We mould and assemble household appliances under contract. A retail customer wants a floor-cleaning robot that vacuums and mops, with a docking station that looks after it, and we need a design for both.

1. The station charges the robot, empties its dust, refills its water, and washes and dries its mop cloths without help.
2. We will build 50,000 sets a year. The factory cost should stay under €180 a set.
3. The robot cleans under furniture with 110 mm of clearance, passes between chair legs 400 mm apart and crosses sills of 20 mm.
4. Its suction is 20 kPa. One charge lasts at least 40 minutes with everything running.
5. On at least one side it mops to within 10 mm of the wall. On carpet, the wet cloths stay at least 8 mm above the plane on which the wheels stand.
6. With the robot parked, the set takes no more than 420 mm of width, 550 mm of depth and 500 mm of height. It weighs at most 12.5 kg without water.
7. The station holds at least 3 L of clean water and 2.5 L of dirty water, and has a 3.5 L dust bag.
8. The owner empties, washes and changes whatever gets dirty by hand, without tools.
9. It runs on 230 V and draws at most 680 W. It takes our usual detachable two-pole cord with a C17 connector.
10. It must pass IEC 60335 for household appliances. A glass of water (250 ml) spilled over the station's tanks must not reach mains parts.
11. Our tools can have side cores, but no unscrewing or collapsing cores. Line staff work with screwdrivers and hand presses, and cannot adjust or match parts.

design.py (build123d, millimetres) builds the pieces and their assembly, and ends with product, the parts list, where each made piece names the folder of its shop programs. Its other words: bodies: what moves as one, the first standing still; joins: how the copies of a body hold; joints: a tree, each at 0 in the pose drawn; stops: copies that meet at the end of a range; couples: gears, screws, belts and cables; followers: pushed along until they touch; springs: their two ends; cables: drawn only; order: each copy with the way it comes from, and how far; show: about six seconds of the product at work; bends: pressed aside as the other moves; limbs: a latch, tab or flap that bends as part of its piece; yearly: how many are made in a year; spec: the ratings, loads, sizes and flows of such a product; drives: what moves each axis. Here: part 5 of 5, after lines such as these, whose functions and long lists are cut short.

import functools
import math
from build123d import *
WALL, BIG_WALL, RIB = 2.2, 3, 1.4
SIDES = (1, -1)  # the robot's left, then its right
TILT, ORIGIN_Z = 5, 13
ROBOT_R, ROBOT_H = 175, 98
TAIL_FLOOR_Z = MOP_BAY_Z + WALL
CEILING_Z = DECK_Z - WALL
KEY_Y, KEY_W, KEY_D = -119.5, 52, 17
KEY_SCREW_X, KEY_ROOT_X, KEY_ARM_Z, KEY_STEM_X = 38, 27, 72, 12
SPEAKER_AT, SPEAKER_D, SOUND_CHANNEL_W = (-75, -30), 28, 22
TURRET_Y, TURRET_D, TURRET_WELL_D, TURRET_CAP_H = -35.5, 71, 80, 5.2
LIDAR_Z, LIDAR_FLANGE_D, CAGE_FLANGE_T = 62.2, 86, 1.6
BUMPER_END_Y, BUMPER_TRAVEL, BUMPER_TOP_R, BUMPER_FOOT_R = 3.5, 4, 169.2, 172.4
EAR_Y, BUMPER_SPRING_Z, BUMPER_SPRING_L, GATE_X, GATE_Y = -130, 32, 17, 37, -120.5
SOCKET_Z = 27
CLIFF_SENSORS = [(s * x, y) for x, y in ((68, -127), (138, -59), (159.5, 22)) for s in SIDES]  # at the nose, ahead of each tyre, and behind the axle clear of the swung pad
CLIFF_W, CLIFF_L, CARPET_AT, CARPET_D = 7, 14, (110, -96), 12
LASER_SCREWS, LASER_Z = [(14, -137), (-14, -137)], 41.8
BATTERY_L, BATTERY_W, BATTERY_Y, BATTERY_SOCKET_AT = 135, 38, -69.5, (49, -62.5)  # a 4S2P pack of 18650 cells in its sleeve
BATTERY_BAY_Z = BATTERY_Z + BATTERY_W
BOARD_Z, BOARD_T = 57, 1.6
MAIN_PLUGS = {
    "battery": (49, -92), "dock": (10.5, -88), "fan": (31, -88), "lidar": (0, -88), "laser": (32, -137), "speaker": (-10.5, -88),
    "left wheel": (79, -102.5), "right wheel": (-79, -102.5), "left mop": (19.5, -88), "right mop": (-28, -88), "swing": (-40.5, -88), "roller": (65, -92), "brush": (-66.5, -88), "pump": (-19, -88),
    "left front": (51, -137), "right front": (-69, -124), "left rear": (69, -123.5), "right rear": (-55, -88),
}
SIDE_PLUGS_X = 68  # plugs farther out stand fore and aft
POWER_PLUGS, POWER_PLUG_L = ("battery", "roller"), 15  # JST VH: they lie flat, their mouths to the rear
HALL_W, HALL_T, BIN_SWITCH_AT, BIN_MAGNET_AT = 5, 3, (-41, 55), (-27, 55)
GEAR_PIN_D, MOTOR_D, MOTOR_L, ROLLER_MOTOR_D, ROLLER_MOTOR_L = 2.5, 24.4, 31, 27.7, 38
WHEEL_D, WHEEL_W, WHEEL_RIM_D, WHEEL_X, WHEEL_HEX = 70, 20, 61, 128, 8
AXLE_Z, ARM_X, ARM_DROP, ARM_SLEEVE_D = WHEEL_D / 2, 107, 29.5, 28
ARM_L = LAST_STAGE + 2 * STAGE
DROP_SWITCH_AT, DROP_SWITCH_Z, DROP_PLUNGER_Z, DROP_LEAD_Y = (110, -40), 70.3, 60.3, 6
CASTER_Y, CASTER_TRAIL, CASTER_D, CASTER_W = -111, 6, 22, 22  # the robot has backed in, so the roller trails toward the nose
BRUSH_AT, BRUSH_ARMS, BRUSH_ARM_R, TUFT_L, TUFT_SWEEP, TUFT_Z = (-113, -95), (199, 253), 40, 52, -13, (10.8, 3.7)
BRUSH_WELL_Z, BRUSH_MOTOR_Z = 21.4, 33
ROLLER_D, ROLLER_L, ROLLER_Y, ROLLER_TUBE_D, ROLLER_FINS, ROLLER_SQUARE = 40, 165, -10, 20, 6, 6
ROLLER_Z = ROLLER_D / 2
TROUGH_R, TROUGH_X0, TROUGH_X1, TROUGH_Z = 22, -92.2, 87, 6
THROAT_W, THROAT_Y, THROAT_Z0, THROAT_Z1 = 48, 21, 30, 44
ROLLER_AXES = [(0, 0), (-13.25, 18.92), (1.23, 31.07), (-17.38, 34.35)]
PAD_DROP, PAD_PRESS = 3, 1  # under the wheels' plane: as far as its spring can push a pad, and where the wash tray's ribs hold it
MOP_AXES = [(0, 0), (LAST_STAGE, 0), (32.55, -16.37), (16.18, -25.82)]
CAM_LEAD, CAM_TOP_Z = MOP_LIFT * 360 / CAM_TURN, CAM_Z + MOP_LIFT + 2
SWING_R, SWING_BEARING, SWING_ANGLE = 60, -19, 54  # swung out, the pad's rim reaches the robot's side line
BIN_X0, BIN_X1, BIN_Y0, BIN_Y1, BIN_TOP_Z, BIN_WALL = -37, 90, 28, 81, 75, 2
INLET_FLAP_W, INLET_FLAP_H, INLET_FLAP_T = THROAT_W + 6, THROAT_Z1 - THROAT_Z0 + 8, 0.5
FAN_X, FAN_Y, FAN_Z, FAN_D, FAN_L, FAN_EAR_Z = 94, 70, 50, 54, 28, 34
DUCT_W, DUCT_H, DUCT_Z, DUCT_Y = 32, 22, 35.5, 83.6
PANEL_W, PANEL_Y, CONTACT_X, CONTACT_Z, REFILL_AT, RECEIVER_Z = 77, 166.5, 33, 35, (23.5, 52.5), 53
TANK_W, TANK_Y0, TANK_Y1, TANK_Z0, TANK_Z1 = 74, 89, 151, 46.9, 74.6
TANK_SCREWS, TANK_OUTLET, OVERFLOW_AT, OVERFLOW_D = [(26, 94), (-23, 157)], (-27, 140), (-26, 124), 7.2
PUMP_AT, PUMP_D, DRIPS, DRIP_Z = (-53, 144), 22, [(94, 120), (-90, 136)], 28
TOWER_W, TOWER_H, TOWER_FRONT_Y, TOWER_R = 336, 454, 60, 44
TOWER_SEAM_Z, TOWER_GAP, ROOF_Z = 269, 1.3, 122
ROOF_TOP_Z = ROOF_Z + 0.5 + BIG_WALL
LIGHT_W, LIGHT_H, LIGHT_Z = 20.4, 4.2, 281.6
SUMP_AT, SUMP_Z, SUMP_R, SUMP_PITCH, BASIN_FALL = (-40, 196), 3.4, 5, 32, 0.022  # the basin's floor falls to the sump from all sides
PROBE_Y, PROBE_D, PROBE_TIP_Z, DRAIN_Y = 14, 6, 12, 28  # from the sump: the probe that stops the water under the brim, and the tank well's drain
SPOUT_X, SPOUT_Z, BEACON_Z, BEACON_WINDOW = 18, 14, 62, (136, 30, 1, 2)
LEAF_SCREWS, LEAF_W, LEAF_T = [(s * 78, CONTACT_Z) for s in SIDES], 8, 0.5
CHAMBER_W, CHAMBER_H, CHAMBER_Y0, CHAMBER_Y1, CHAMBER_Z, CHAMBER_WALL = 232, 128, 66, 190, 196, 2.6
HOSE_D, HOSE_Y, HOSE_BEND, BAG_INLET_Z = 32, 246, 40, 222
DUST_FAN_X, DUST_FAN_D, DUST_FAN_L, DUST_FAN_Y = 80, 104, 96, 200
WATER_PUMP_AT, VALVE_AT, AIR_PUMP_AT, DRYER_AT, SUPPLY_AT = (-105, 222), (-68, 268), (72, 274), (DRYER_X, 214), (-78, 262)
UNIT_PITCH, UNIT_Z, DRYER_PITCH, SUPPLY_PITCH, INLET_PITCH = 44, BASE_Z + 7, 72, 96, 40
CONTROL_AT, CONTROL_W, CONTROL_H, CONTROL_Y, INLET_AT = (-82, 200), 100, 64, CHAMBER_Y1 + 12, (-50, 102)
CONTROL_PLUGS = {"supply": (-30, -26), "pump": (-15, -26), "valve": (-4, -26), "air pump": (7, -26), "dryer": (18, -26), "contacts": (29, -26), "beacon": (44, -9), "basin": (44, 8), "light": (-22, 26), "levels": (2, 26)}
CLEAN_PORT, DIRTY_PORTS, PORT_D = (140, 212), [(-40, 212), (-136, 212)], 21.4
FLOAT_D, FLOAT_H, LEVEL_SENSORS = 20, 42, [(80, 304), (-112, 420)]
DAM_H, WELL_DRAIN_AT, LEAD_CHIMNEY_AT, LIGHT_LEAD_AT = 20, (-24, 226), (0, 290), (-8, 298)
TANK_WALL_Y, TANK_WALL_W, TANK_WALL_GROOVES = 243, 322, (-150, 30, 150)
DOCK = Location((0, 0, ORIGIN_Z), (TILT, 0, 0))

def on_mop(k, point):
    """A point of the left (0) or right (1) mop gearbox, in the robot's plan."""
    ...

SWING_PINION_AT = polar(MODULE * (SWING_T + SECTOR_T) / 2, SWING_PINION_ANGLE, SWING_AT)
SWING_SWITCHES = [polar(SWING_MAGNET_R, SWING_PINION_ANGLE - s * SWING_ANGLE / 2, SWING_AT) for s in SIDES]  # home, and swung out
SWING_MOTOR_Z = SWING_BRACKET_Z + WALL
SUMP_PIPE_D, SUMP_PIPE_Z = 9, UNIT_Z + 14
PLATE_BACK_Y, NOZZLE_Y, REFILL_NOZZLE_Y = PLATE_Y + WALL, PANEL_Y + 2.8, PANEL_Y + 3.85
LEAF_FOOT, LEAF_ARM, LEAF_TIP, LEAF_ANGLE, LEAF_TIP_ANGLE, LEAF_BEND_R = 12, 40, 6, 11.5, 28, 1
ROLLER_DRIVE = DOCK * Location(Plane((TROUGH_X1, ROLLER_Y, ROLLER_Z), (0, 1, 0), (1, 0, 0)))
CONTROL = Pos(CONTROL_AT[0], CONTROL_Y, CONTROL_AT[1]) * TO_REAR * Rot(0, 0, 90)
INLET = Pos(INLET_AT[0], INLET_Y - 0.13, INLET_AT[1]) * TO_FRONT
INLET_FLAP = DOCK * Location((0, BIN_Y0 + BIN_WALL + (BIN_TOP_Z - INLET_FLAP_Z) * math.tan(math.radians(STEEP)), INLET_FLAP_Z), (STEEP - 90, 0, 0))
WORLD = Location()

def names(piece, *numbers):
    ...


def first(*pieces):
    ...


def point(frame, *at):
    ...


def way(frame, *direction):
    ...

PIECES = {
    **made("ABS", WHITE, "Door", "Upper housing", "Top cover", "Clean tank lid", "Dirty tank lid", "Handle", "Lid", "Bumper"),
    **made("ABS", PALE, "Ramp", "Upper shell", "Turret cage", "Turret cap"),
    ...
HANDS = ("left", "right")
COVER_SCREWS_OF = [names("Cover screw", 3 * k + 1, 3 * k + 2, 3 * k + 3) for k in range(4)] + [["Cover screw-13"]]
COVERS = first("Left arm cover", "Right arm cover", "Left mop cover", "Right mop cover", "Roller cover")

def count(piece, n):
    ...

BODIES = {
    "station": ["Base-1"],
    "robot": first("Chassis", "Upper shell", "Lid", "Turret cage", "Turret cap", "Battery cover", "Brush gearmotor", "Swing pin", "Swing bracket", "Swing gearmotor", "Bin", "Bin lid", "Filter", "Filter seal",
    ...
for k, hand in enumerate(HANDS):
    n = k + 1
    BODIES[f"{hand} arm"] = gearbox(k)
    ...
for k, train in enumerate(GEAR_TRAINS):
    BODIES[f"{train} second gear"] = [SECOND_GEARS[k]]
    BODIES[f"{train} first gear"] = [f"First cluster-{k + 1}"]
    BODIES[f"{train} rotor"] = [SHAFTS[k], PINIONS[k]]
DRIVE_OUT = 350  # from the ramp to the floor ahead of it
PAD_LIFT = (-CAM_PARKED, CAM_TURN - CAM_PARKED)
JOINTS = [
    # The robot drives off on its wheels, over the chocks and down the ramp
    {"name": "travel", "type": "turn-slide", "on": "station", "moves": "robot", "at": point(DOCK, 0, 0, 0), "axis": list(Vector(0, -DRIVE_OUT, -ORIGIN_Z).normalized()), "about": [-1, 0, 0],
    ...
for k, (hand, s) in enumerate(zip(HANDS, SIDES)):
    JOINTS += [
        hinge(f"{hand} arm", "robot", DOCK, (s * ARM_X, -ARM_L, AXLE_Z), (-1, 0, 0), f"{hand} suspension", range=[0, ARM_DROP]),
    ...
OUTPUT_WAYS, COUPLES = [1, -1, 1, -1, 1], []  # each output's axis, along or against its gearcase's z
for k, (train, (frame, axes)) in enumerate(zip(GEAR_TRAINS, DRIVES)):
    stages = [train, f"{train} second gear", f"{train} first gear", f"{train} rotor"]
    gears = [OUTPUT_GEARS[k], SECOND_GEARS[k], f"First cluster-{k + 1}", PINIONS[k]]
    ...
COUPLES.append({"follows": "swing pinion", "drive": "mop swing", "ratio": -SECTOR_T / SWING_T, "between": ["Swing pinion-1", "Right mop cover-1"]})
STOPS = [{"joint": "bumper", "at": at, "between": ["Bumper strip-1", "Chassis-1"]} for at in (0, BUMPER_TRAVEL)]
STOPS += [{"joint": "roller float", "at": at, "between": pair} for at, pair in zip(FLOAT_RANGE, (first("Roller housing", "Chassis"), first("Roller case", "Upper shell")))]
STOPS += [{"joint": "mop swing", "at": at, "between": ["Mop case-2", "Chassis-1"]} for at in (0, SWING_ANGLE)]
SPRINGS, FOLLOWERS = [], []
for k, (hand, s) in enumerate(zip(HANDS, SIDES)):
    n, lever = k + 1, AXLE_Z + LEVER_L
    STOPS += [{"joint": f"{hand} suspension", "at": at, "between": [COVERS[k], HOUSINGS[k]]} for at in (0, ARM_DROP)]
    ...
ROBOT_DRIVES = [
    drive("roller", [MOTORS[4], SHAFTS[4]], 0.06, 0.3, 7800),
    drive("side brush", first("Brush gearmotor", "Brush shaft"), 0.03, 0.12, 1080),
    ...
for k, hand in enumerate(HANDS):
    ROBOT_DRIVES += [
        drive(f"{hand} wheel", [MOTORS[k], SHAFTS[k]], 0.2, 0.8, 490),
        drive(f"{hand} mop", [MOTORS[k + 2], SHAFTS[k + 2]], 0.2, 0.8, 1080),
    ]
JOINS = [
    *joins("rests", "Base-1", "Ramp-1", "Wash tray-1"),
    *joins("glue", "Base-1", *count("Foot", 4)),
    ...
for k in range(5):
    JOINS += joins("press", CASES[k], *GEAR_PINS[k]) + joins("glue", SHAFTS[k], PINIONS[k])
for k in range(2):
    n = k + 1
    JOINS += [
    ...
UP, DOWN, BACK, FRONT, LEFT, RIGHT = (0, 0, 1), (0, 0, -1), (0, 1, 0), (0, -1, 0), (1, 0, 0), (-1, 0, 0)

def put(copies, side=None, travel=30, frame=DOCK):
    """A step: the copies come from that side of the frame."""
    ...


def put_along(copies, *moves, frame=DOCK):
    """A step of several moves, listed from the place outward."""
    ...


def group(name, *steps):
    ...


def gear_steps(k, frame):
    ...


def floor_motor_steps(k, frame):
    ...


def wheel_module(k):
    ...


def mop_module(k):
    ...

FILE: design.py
ROBOT_GROUPS = [
    *wheel_module(0), *wheel_module(1), *mop_module(0), *mop_module(1),
    group("roller gearbox", *floor_motor_steps(4, ROLLER_DRIVE), *gear_steps(4, ROLLER_DRIVE), put(COVERS[4], LEFT), put(COVER_SCREWS_OF[4], LEFT)),
    group("roller unit", put("Roller housing-1"), put("Float pin-1", LEFT), put("Float pin-2", RIGHT), put("Throat seal-1", BACK), put("@roller gearbox", LEFT, 60), put(count("Roller case screw", 2), LEFT)),
    group("roller", put("Roller tube-1"), put("Roller sleeve-1", LEFT, 170), put("Drive plug-1", LEFT), put("Idle plug-1", RIGHT), put("Roller cap-1", RIGHT)),
    group("roller guard", put("Roller guard-1"), put("Roller lip-1", DOWN)),
    group("caster", put("Caster fork-1"), put("Caster magnet-1", DOWN), put("Caster roller-1", DOWN), put("Caster axle-1", LEFT, 50)),
    group("side brush", put("Side brush-1"), put("Tuft-1", RIGHT), put("Tuft-2", FRONT), put("Brush magnet-1", DOWN)),
    group("bumper", put("Bumper-1"), put("Window-1", FRONT), put("Bumper strip-1", DOWN)),
    group("swing drive", put("Swing bracket-1"), put(first("Swing gearmotor", "Swing shaft"), UP), put(count("Swing motor screw", 2), DOWN), put("Tolerance ring-1", DOWN), put("Swing pinion-1", DOWN),
          put(count("Hall switch", 2), UP)),
    group("fan", put(first("Fan", "Impeller")), put("Fan seal-1", RIGHT), put("Silencer-1", BACK)),
    group("dust duct", put("Dust duct-1"), put("Duct seal-1", FRONT), put("Dock receiver-1", UP), put(count("Contact", 2), BACK)),
    group("water tank", put("Water tank-1"), put("Water tank lid-1", UP)),
    group("battery cover", put("Battery cover-1"), put("Battery pad-1", UP)),
    group("turret", put("Turret cage-1"), put("Turret cap-1", UP)),
    group("upper shell", put("Upper shell-1"), put("Key-1", DOWN), put("Key-2", DOWN), put(count("Key screw", 2), DOWN), put("Speaker-1", DOWN), put(count("Lid magnet", 4), UP),
          put(first("Lidar", "Lidar head"), UP, 50), put("@turret", UP, 50), put(count("Turret screw", 4), UP, 40)),
    group("filter", put("Filter-1"), put("Filter seal-1", LEFT)),
    group("bin", put("Bin-1"), put("Bin magnet-1", DOWN), put("Emptying flap-1", BACK), put_along("Inlet flap-1", (0, 5, 0), (0, 0, 60)), put("@filter", UP, 60), put("Bin lid-1", UP)),
    group("lid", put("Lid-1"), put(names("Lid magnet", 5, 6, 7, 8), DOWN)),
]
ROBOT_STEPS = [
    put("Chassis-1"),
    put(count("Cliff sensor", 6) + count("Light gate", 2) + ["Hall switch-3"] + first("Carpet sensor", "Swing pin", "Mop pump", "Battery socket"), UP, 60), put("Mounting screw-11", UP, 50),
    put("Caster stem-1", DOWN, 50), put("Caster clip-1", RIGHT, 10),
    put(first("Brush gearmotor", "Brush shaft"), UP, 60), put(names("Mounting screw", 3, 4), UP, 60),
    put("@roller unit", UP, 80),
    put("@left arm", UP, 80), put("@right arm", UP, 80), put(count("Wheel spring", 2), UP),  # its rear hook is drawn onto the bar once the housing is on
    put("@left wheel housing", UP, 60), put("@right wheel housing", UP, 60), put(count("Module screw", 6), UP, 50),
    put("@left mop drive", UP, 80), put(count("Mop case screw", 3), DOWN), put("@right mop drive", UP, 80),
    put("@swing drive", UP, 50), put(names("Mounting screw", 9, 10), UP, 40),
    put("@fan", UP, 60), put(names("Mounting screw", 5, 6), UP, 50),
    put("@dust duct", UP, 60), put("@water tank", UP, 50), put(names("Mounting screw", 7, 8), UP, 40), put("Refill valve-1", BACK),
    put_along("@bumper", (0, 0, 3), (0, -200, 0)), put(count("Bumper washer", 2), UP, 60), put(count("Bumper screw", 2), UP, 60), put(count("Bumper spring", 2), UP, 60),
    put("Nose weight-1", UP, 60), put("Nose weight-2", UP, 60), put(count("Weight screw", 2), UP, 60), put("Line laser-1", UP, 50), put(names("Mounting screw", 1, 2), UP, 50),
    put("Main board-1", UP, 40), put(count("Board screw", 4), UP),
    put("@upper shell", UP, 60), put(count("Shell screw", 6), DOWN, 80),
    put("Battery-1", DOWN, 60), put("@battery cover", DOWN), put(count("Battery screw", 4), DOWN),
    put_along("@roller", (-7.2, 0, 0), (0, 0, -50)), put("@roller guard", DOWN, 40),
    put("@caster", DOWN, 50), put("@side brush", DOWN), put("@left pad", DOWN), put("@right pad", DOWN),
    put("@bin", UP, 70), put("@lid", UP),
]


def fit(copies, side=None, travel=30):
    return put(copies, side, travel, WORLD)


STATION_GROUPS = [
    group("dock plate", put("Dock plate-1"), put("Air duct-1", BACK), put(first("Nozzle seal", "Refill seal", "Beacon window"), FRONT), put("Beacon-1", BACK),
          put(count("Leaf contact", 2), FRONT), put(count("Leaf screw", 2), FRONT)),
    group("sump pipe", fit("Sump pipe-1"), fit("Basin probe-1", UP)),
    group("fan shroud", fit("Fan shroud-1"), fit("Exhaust seal-1", BACK)),
    group("rear cover", fit("Rear cover-1"), fit(names("Filter magnet", 1, 2, 3, 4), BACK)),
    group("filter frame", fit("Filter frame-1"), fit(names("Filter magnet", 5, 6, 7, 8), FRONT), fit("Exhaust filter-1", FRONT)),
    group("bag chamber", fit("Bag chamber-1"), fit(names("Door magnet", 5, 6, 7, 8), FRONT), fit("Door gasket-1", FRONT), fit("Dust fan seal-1", BACK), fit(first("Dust fan", "Dust impeller"), BACK),
          fit("@fan shroud", BACK, 110), fit(count("Dust fan screw", 4), BACK, 100), fit("Control board-1", BACK), fit(count("Control screw", 4), BACK)),
    group("upper housing", fit("Upper housing-1"), fit("Light pipe-1", BACK, 10), fit("Status light-1", BACK, 10), fit(count("Port seal", 3), UP, 200)),
    group("tank wall", fit("Tank wall-1"), fit(count("Level sensor", 2), BACK)),
    group("door", fit("Door-1"), fit(count("Door magnet", 4), BACK)),
    group("clean tank lid", fit("Clean tank lid-1"), fit("Handle-1", UP)),
    group("dirty tank lid", fit("Dirty tank lid-1"), fit("Handle-2", UP), fit("Lid gasket-1", DOWN), fit("Float-2", DOWN)),
    group("clean tank", fit("Clean tank-1"), fit("Tank valve-1", DOWN), fit("Float-1", UP, 180), fit("@clean tank lid", UP, 50)),
    group("dirty tank", fit("Dirty tank-1"), fit("Sludge valve-1", DOWN), fit("@dirty tank lid", UP, 60)),
    group("ramp", fit("Ramp-1"), put(count("Wheel grip", 2), UP)),
]
STATION_STEPS = [
    fit("Base-1"), fit(count("Foot", 4), DOWN),
    fit(count("Guide roller", 2), UP), fit(count("Guide washer", 2), UP), fit(count("Guide screw", 2), UP),
    put("@dock plate", UP, 120), put_along("Dryer-1", (0, 8, 0), (0, 0, 120), frame=WORLD), fit("@sump pipe", UP, 120),
    fit(first("Water pump", "Water valve", "Air pump"), UP, 90), fit(count("Unit screw", 10), UP, 90),
    fit("Bay liner-1", UP, 130), fit(count("Liner screw", 4), UP, 120), fit("Mains inlet-1", BACK), fit(count("Inlet screw", 2), BACK),
    fit("Power supply-1", UP, 150), fit(names("Unit screw", 11, 12), UP, 150),
    fit("@bag chamber", UP, 160), fit(count("Chamber screw", 2), FRONT), {"put": ["Dust hose-1"], "in_place": "threaded"},  # the hose is bent through the roof's hole onto both spigots
    fit("@upper housing", UP), fit(count("Housing screw", 4), UP, 200), fit("@tank wall", UP, 190), fit("Top cover-1", UP), fit(count("Top screw", 2), UP),
    fit("@rear cover", BACK, 220), fit(count("Rear screw", 4), BACK),  # until now the back and both sides were open, for every plug and hose
    fit("@filter frame", BACK),
    fit("Dust bag-1", FRONT, 130), fit("@door", FRONT, 60), fit("@clean tank", UP, 200), fit("@dirty tank", UP, 200),
    put_along("Wash tray-1", (0, 0, 7.5), (0, -10, 0), (0, 0, 10), (0, -200, 0), frame=WORLD), fit("@ramp", UP, 20),
]

# ---------------------------------------------------------------- At work


def driven(distance):
    """The joints' values when the robot has driven so far."""
    turned_by = lambda d: round(math.degrees(2 * distance / d))
    return {"travel.slide": distance, "travel.turn": TILT * distance / DRIVE_OUT, "left wheel": turned_by(WHEEL_D), "right wheel": turned_by(WHEEL_D), "caster roller": turned_by(CASTER_D)}


def sweeping(turns):
    return {"side brush": 360 * turns, "roller": 720 * turns, "fan": 1800 * turns}


def mopping(turns, lift=360 * PAD_PRESS / CAM_LEAD):
    return {"left mop": 360 * turns - lift, "right mop": 360 * turns - lift, "left pad lift": lift, "right pad lift": lift}


SHOW = [
    {"move": {**mopping(0, PAD_LIFT[1]), "lidar": 360, "dust fan": 1800}, "seconds": 0.7},
    {"move": {**driven(210), "caster swivel": 180, "lidar": 1080}, "seconds": 1.4, "steady": True},
    {"move": {**driven(DRIVE_OUT), **sweeping(1), "lidar": 1620}, "seconds": 1, "steady": True},
    {"move": {**mopping(0), **sweeping(1.5), "lidar": 1890}, "seconds": 0.5, "steady": True},
    {"move": {**mopping(2), **sweeping(3), "mop swing": SWING_ANGLE, "lidar": 2610}, "seconds": 1.4, "steady": True},
    {"move": {**mopping(3), **sweeping(4), "mop swing": 0, "lidar": 3150, "bumper": BUMPER_TRAVEL}, "seconds": 1, "steady": True},
]

FLAP_LIFT, FLAP_GLUED = 70, 3
LIMBS = [{"name": f"{hand} key", "of": f"Key-{k + 1}", "box": [[-1, -KEY_D, BOARD_Z], [KEY_ROOT_X, KEY_D, ROBOT_H]], "at": point(DOCK, s * KEY_ROOT_X, KEY_Y, KEY_ARM_Z - 0.6),
          "axis": way(DOCK, 0, -s, 0), "range": [0, 2.5]} for k, (hand, s) in enumerate(zip(HANDS, SIDES))]
LIMBS.append({"name": "inlet flap", "of": "Inlet flap-1", "box": [[-INLET_FLAP_W, FLAP_GLUED, -1], [INLET_FLAP_W, INLET_FLAP_H + 1, 1]], "at": point(INLET_FLAP, 0, FLAP_GLUED, INLET_FLAP_T),
              "axis": [1, 0, 0], "range": [0, FLAP_LIFT]})

FLOWS = [
    {"of": "air", "bar": 0.2, "in": point(DOCK, 0, THROAT_Y - 2, THROAT_Z1 - 6), "out": point(DOCK, 0, BIN_Y0 + 6, THROAT_Z1 - 6), "open": {"inlet flap": FLAP_LIFT}, "bore": 12},  # from the roller to the bin
    {"of": "air", "bar": 0.2, "in": point(DOCK, 0, DUCT_Y + 4, DUCT_Z), "out": [0, CHAMBER_Y1 - 12, BAG_INLET_Z], "bore": 15},  # from the bin's flap to the bag
]

# ---------------------------------------------------------------- Cables and hoses

LEAD_D, CORE_D, POWER_D = 2.5, 1.3, 2  # a sleeved lead of two to six cores; a core of 0.35 mm2, or a ribbon of three; a core of 1 mm2


def cable(d, finish, frame, start, between, end, body):
    """start and end: a point, the way in which the cable leaves it, and its body unless that is the one given."""
    places = [Vector(p) for p in (start[0], *between, end[0])]
    chords = [(b - a).normalized() for a, b in zip(places, places[1:])]
    ways = [Vector(start[1]), *(a + b for a, b in zip(chords, chords[1:])), -Vector(end[1])]
    bodies = [(*start, body)[2], *[body] * len(between), (*end, body)[2]]
    return {"d": d, "finish": finish, "through": [[on, point(frame, *p), way(frame, *w.normalized())] for on, p, w in zip(bodies, places, ways)]}


def robot_lead(start, between, plug, along=0, d=LEAD_D):
    """A lead to a plug of the main board; along: from the plug's middle."""
    x, y = MAIN_PLUGS[plug]
    at = (x, y + along) if abs(x) > SIDE_PLUGS_X else (x + along, y)
    end = ((at[0], y + POWER_PLUG_L / 2, BOARD_Z + BOARD_T + 4.5), BACK) if plug in POWER_PLUGS else ((*at, BOARD_Z + BOARD_T + 2), UP)
    return cable(d, "black rubber", DOCK, start, between, end, "robot")


def robot_hose(start, between, end):
    return cable(3.5, "clear", DOCK, start, between, end, "robot")


def station_lead(start, between, plug, along=0, d=LEAD_D):
    x, y = CONTROL_PLUGS[plug]
    at = (x, y + along) if x > CONTROL_W / 2 - 10 else (x + along, y)
    return cable(d, "black rubber", WORLD, start, between, (point(CONTROL, *at, BOARD_T + 2), BACK), "station")


def station_line(d, finish, start, between, end):
    return cable(d, finish, WORLD, start, between, end, "station")


def on_plate(x, z, behind_it):
    return point(DOCK, x, PLATE_BACK_Y + behind_it, z), way(DOCK, *BACK)


def on_unit(at, x, y, z, side=UP):
    return (at[0] + x, at[1] + y, z), side


def under_port(at):
    return (*at, TOWER_SEAM_Z - 10), DOWN


MOP_LEAD_Z, SENSOR_TOP_Z, PUMP_TOP_Z, SUPPLY_Z, LEVEL_LEAD_Y = 71, SOCKET_Z + 4, TAIL_FLOOR_Z + 38, ROOF_TOP_Z + 7, TANK_WALL_Y + BIG_WALL + 3
SOCKET_TOP_Z = BATTERY_BAY_Z + WALL + 2
LEFT_MOP_MOTOR, RIGHT_MOP_MOTOR = (on_mop(k, MOP_AXES[3]) for k in (0, 1))

# Rails of the station: mains 230 V 3 A from the inlet to the fused supply; the supply gives 20 V 3.6 A, and switches mains to the dust fan
#   on the control board's signal; the board steps 20 V down to 5 V 3 A.
#   Water pump, valve, air pump, dryer and status light: a low-side MOSFET each. Leaf contacts: a high-side MOSFET.
#   Beacon, level sensors and basin probe: 5 V and controller pins. Beacon and dock receiver each send and hear, so the robot calls for every service.
# Rails of the robot: battery 14.4 V, 6.5 A at work and 15 A at its fuse, socket and plug, behind the main switch (a P-channel MOSFET that the left key turns on);
#   the charger gives it 1 A up to 16.8 V from the contacts' 20 V; 5 V 3 A from the step-down converter; 3.3 V 0.8 A from the regulator.
#   Wheel, mop and swing motors: a DRV8870 bridge each, limited to 1.8 A (swing 0.22 A); the wheels' encoders share their motors' leads; the controller reads the mops' currents.
#   Roller (with a shunt that the controller reads), side brush and pump: a low-side MOSFET each. Fan: battery and PWM to its own driver. Lidar and line laser: 5 V and a serial port each.
#   Six cliff sensors, carpet sensor, light gates, drop switches, the Hall switches of swing and bin, and the dock receiver: 3.3 V and a controller input each. Speaker: the amplifier.
#   Either key, a drop switch or a cliff sensor stops the drives; a long press of the left key opens the main switch. Each lead below names the plug that it reaches.
# Each silicone hose is stretched over its spigot and tied there; it is drawn up to the spigot's tip
CABLES = [
    robot_lead(on_unit(BATTERY_SOCKET_AT, 6, 0, SOCKET_TOP_Z), [(55, -68, 64)], "battery", 6, d=POWER_D),
    robot_lead(on_unit(BATTERY_SOCKET_AT, 0, 0, SOCKET_TOP_Z), [(49, -67, 62)], "battery", d=CORE_D),  # thermistor
    robot_lead(on_unit(BATTERY_SOCKET_AT, -6, 0, SOCKET_TOP_Z), [(43, -68, 64)], "battery", -6, d=POWER_D),
    robot_lead(((ARM_X - MOTOR_L - 2.5, -ARM_L, AXLE_Z + 10.7), UP, "left arm"), [(77, -88, 74)], "left wheel"),
    robot_lead(((MOTOR_L + 2.5 - ARM_X, -ARM_L, AXLE_Z + 10.7), UP, "right arm"), [(-76, -88, 74)], "right wheel"),
    robot_lead(((TROUGH_X1 - ROLLER_MOTOR_L, ROLLER_Y + ROLLER_AXES[3][0], ROLLER_Z + ROLLER_AXES[3][1] - 8), RIGHT, "roller unit"), [(36, -38, 53), (60, -66, 60)], "roller"),
    robot_lead(on_unit(BRUSH_AT, 16, -9, BRUSH_MOTOR_Z + 19.5), [(-77, -96, 75)], "brush"),
    robot_lead(((0, TURRET_Y - 12, LIDAR_Z), DOWN), [(-65, -39, 56)], "lidar"),
    robot_lead(((0, -150, LASER_Z + 22), UP), [(5, -149, 73), (15, -145, 75)], "laser"),
    robot_lead(on_unit(SWING_PINION_AT, 6, 0, MOP_LEAD_Z, LEFT), [(-54, -16, 63)], "swing", -4),
    robot_lead(on_unit(SWING_SWITCHES[0], 0, 0, SWING_MOTOR_Z + HALL_T), [(-78, 33, 66), (-70, 18, 68), (-67, -74, 69), (-47, -86, 73)], "swing"),
    robot_lead(on_unit(SWING_SWITCHES[1], 0, 0, SWING_MOTOR_Z + HALL_T), [(-65, 7, 68), (-60, -17, 62), (-55, -46, 62), (-47, -70, 75)], "swing", 4),
    robot_lead(on_unit(BIN_SWITCH_AT, 0, 0, TAIL_FLOOR_Z + HALL_T), [(-42, 3, 62), (-54, -23, 71)], "right rear", 3.5),
    robot_lead((*on_unit(RIGHT_MOP_MOTOR, 0, -MOTOR_D / 2, MOP_LEAD_Z, FRONT), "swing arm"), [(-73, 46, 66), (-74, -7, 64)], "right mop"),  # it passes over the swing's pin, so the swing hardly changes its length
    robot_lead(((*SPEAKER_AT, CEILING_Z - 6), DOWN), [(-50, -56, 59), (-17, -84, 73)], "speaker"),
    robot_lead(((FAN_X + 28, FAN_Y - 10, FAN_Z + 10), LEFT), [(132, 55, 64), (130, 46, 72), (105, 43, 75), (87, 14, 71), (62, 3, 64), (51, -4, 60), (44, -15, 57), (43, -35, 55), (59, -71, 71), (38, -87, 72)], "fan"),
    robot_lead(on_unit(LEFT_MOP_MOTOR, 0, -MOTOR_D / 2, MOP_LEAD_Z, FRONT), [(128, 90, 75), (116, 60, 74), (63, 3, 67), (41, 4, 61), (42, -39, 57), (49, -52, 63), (20, -84, 73)], "left mop", 1.25, d=CORE_D),
    robot_lead(on_unit(LEFT_MOP_MOTOR, 0, -MOTOR_D / 2, MOP_LEAD_Z - 3, FRONT), [(84, 114, 72), (122, 86, 70), (113, 59, 76), (84, 20, 63), (41, -16, 52), (34, -45, 55), (47, -61, 62), (20, -84, 71)], "left mop", -1.25, d=CORE_D),
    robot_lead(on_unit(PUMP_AT, 0, -PUMP_D / 2, 52, FRONT), [(-42, 82, 55), (-70, -10, 61)], "pump"),
    robot_lead(((CONTACT_X, PANEL_Y - 5.5, CONTACT_Z + 6.8), UP), [(46, 101, 49), (-49, 73, 53), (-46, -48, 55), (-4, -93, 72)], "dock", 1.25, d=CORE_D),
    robot_lead(((-CONTACT_X, PANEL_Y - 5.5, CONTACT_Z + 6.8), UP), [(-46, 123, 46), (-42, -63, 58), (-35, -73, 56), (-17, -81, 63), (0, -91, 72), (8, -88, 68)], "dock", -1.25, d=CORE_D),
    robot_lead(((*CLIFF_SENSORS[0], SENSOR_TOP_Z), UP), [(33, -147, 69)], "left front", -1.5, d=CORE_D),
    robot_lead(((*CLIFF_SENSORS[1], SENSOR_TOP_Z), UP), [(-78, -117, 75)], "right front", -3, d=CORE_D),
    robot_lead(((*CLIFF_SENSORS[2], SENSOR_TOP_Z), UP), [(130, -83, 46), (102, -102, 51), (83, -116, 63)], "left front", 4.5, d=CORE_D),
    robot_lead(((*CLIFF_SENSORS[3], SENSOR_TOP_Z), UP), [(-132, -80, 48), (-112, -98, 57)], "right front", 3, d=CORE_D),
    robot_lead(((*CLIFF_SENSORS[4], SENSOR_TOP_Z), UP), [(154, 10, 49), (160, -11, 58), (151, -49, 66), (140, -60, 68), (130, -82, 69), (112, -91, 71), (77, -115, 73)], "left rear", d=CORE_D),
    robot_lead(((*CLIFF_SENSORS[5], SENSOR_TOP_Z), UP), [(-158, 39, 52), (-98, 38, 55), (-94, -41, 50)], "right rear", -3.5, d=CORE_D),
    robot_lead(((*CARPET_AT, SENSOR_TOP_Z), UP), [(69, -118, 74)], "left front", 1.5),
    robot_lead(((GATE_X - 3.6, GATE_Y, SOCKET_Z + 10), UP), [(9, -142, 54)], "left front", -4.5, d=CORE_D),
    robot_lead(((3.6 - GATE_X, GATE_Y, SOCKET_Z + 10), UP), [(-71, -134, 50), (-63, -135, 74)], "right front", d=CORE_D),
    robot_lead(((DROP_SWITCH_AT[0], DROP_SWITCH_AT[1] + 3.25, DROP_SWITCH_Z - 3), BACK), [(108, 3, 70), (82, 6, 74), (42, -21, 51), (61, -69, 66), (56, -100, 75)], "left rear", -3),
    robot_lead(((-DROP_SWITCH_AT[0], DROP_SWITCH_AT[1] + 3.25, DROP_SWITCH_Z - 3), BACK), [(-100, 10, 71), (-91, -55, 72)], "right rear"),
    robot_lead(((6, PANEL_Y - 6, RECEIVER_Z + 4.5), UP), [(-39, 151, 71), (-47, 98, 68), (-40, 29, 58), (4, 2, 57), (44, -46, 57), (61, -72, 74)], "left rear", 3),
    robot_hose(((*TANK_OUTLET, TANK_Z0 - 6), DOWN), [(-28, 136, 30), (-32, 127, 26), (-36, 118, 31), (-40, 115, 49), (-48, 113, 65), (-54, 122, 73), (-53, 137, 72)], on_unit(PUMP_AT, 2, 0, PUMP_TOP_Z)),
    robot_hose(on_unit(PUMP_AT, -6, 3, PUMP_TOP_Z), [(-66, 139, 74), (-80, 128, 69)], ((*DRIPS[1], DRIP_Z), UP)),
    robot_hose(on_unit(PUMP_AT, 0, 7, PUMP_TOP_Z), [(35, 155, 69), (53, 124, 73)], ((*DRIPS[0], DRIP_Z), UP)),

    station_line(11, "clear", ((*SUMP_AT, SUMP_PIPE_Z), UP), [(-39, 204, 141)], under_port(DIRTY_PORTS[0])),
    station_line(11, "clear", under_port(WELL_DRAIN_AT), [(-36, 226, 121)], on_unit(SUMP_AT, 0, DRAIN_Y, SUMP_PIPE_Z)),
    station_line(8, "clear", under_port(DIRTY_PORTS[1]), [(-43, 251, 187), (-15, 274, 138)], on_unit(AIR_PUMP_AT, -16, 0, UNIT_Z + 20, RIGHT)),
    station_line(8, "clear", under_port(CLEAN_PORT), [(129, 231, 114), (-3, 211, 92)], on_unit(WATER_PUMP_AT, 15, -6, UNIT_Z + 20, LEFT)),
    station_line(6, "clear", on_unit(WATER_PUMP_AT, 0, 15, UNIT_Z + 12, BACK), [(-100, 257, 35), (-92, 265, 35)], on_unit(VALVE_AT, -13, 0, UNIT_Z + 12, RIGHT)),
    station_line(6, "clear", on_unit(VALVE_AT, -6, -10, UNIT_Z + 8, FRONT), [(-67, 237, 33)], on_plate(-SPOUT_X, SPOUT_Z, 7)),
    station_line(6, "clear", on_unit(VALVE_AT, 6, -10, UNIT_Z + 8, FRONT), [(13, 206, 41)], on_plate(SPOUT_X, SPOUT_Z, 7)),
    station_line(6, "clear", on_unit(VALVE_AT, 13, 0, UNIT_Z + 12, LEFT), [(18, 230, 58)], on_plate(*REFILL_AT, 7)),
    station_line(5, "black rubber", (point(INLET, 0, 0, 17), FRONT), [(-41, 267, 95), (-18, 266, 87), (-3, 278, 93), (-2, 286, 109)], on_unit(SUPPLY_AT, 42, 14, SUPPLY_Z + 22, LEFT)),
    station_line(4, "black rubber", on_unit(SUPPLY_AT, 34, 0, SUPPLY_Z + 32), [(0, 284, 193)], ((DUST_FAN_X - 33, DUST_FAN_Y + DUST_FAN_L - 6, CHAMBER_Z), RIGHT)),
    station_lead(on_unit(SUPPLY_AT, -34, 4, SUPPLY_Z + 32), [(-59, 224, 224)], "supply", d=3.5),
    station_lead(on_unit(WATER_PUMP_AT, 0, 0, UNIT_Z + 62), [(-71, 213, 117)], "pump"),
    station_lead(on_unit(VALVE_AT, 0, 0, UNIT_Z + 40), [(-73, 212, 101)], "valve"),
    station_lead(on_unit(AIR_PUMP_AT, 0, 0, UNIT_Z + 70), [(10, 283, 109), (-17, 260, 161)], "air pump"),
    station_lead(on_unit(DRYER_AT, -20, 10, UNIT_Z + 66), [(-27, 219, 109)], "dryer", d=3),
    station_lead(on_plate(LEAF_SCREWS[0][0] + LEAF_FOOT / 2 - 0.5, CONTACT_Z, -WALL), [(21, 191, 108), (-24, 204, 115)], "contacts", 2.5, d=CORE_D),  # ground, as on the robot's left contact
    station_lead(on_plate(LEAF_SCREWS[1][0] - LEAF_FOOT / 2 + 0.5, CONTACT_Z, -WALL), [(-74, 198, 88)], "contacts", -2.5, d=CORE_D),  # 20 V
    station_lead(on_plate(0, BEACON_Z, 9), [(-51, 198, 114), (-66, 220, 136)], "beacon"),
    station_lead(on_unit(SUMP_AT, 0, PROBE_Y, UNIT_Z + 7), [(-58, 186, 76), (-78, 218, 148), (-87, 213, 155)], "basin"),
    station_lead(((LIGHT_LEAD_AT[0], TOWER_FRONT_Y + 7.4, LIGHT_Z), BACK), [(-10, 230, 294), (-1, 284, 303), (-4, 286, 261), (-62, 245, 237)], "light"),
    station_lead(((LEVEL_SENSORS[0][0], LEVEL_LEAD_Y, LEVEL_SENSORS[0][1]), BACK), [(48, 284, 309), (5, 289, 314), (-5, 289, 259), (-94, 230, 205)], "levels", 2),
    station_lead(((LEVEL_SENSORS[1][0], LEVEL_LEAD_Y, LEVEL_SENSORS[1][1]), BACK), [(-56, 271, 417), (-4, 303, 345), (-6, 293, 327), (1, 289, 249), (-6, 290, 236), (-76, 231, 216)], "levels", -2),
]

product = {
    "name": "Robot vacuum and mop with station",
    "yearly": 50000,
    "pieces": PIECES,
    "bodies": BODIES,
    "joins": JOINS,
    "joints": JOINTS,
    "stops": STOPS,
    "couples": COUPLES,
    "followers": FOLLOWERS,
    "limbs": LIMBS,
    "springs": SPRINGS,
    "bends": [[tuft, other] for tuft in count("Tuft", 2) for other in ("Roller guard-1", "Tyre-2")] + [[rubber, "Ramp-1"] for rubber in first("Roller sleeve", "Roller lip")],  # and the floor
    "drives": ROBOT_DRIVES,
    "cables": CABLES,
    "order": STATION_GROUPS + STATION_STEPS + ROBOT_GROUPS + [group("robot", *ROBOT_STEPS), put_along("@robot", (0, -8, 1), (0, 0, 5), (0, -400, 40))],
    "show": SHOW,
    "spec": {"size": [None, None, TOWER_H], "grams": 11000, "volts": 230, "watts": 680, "flows": FLOWS},
}
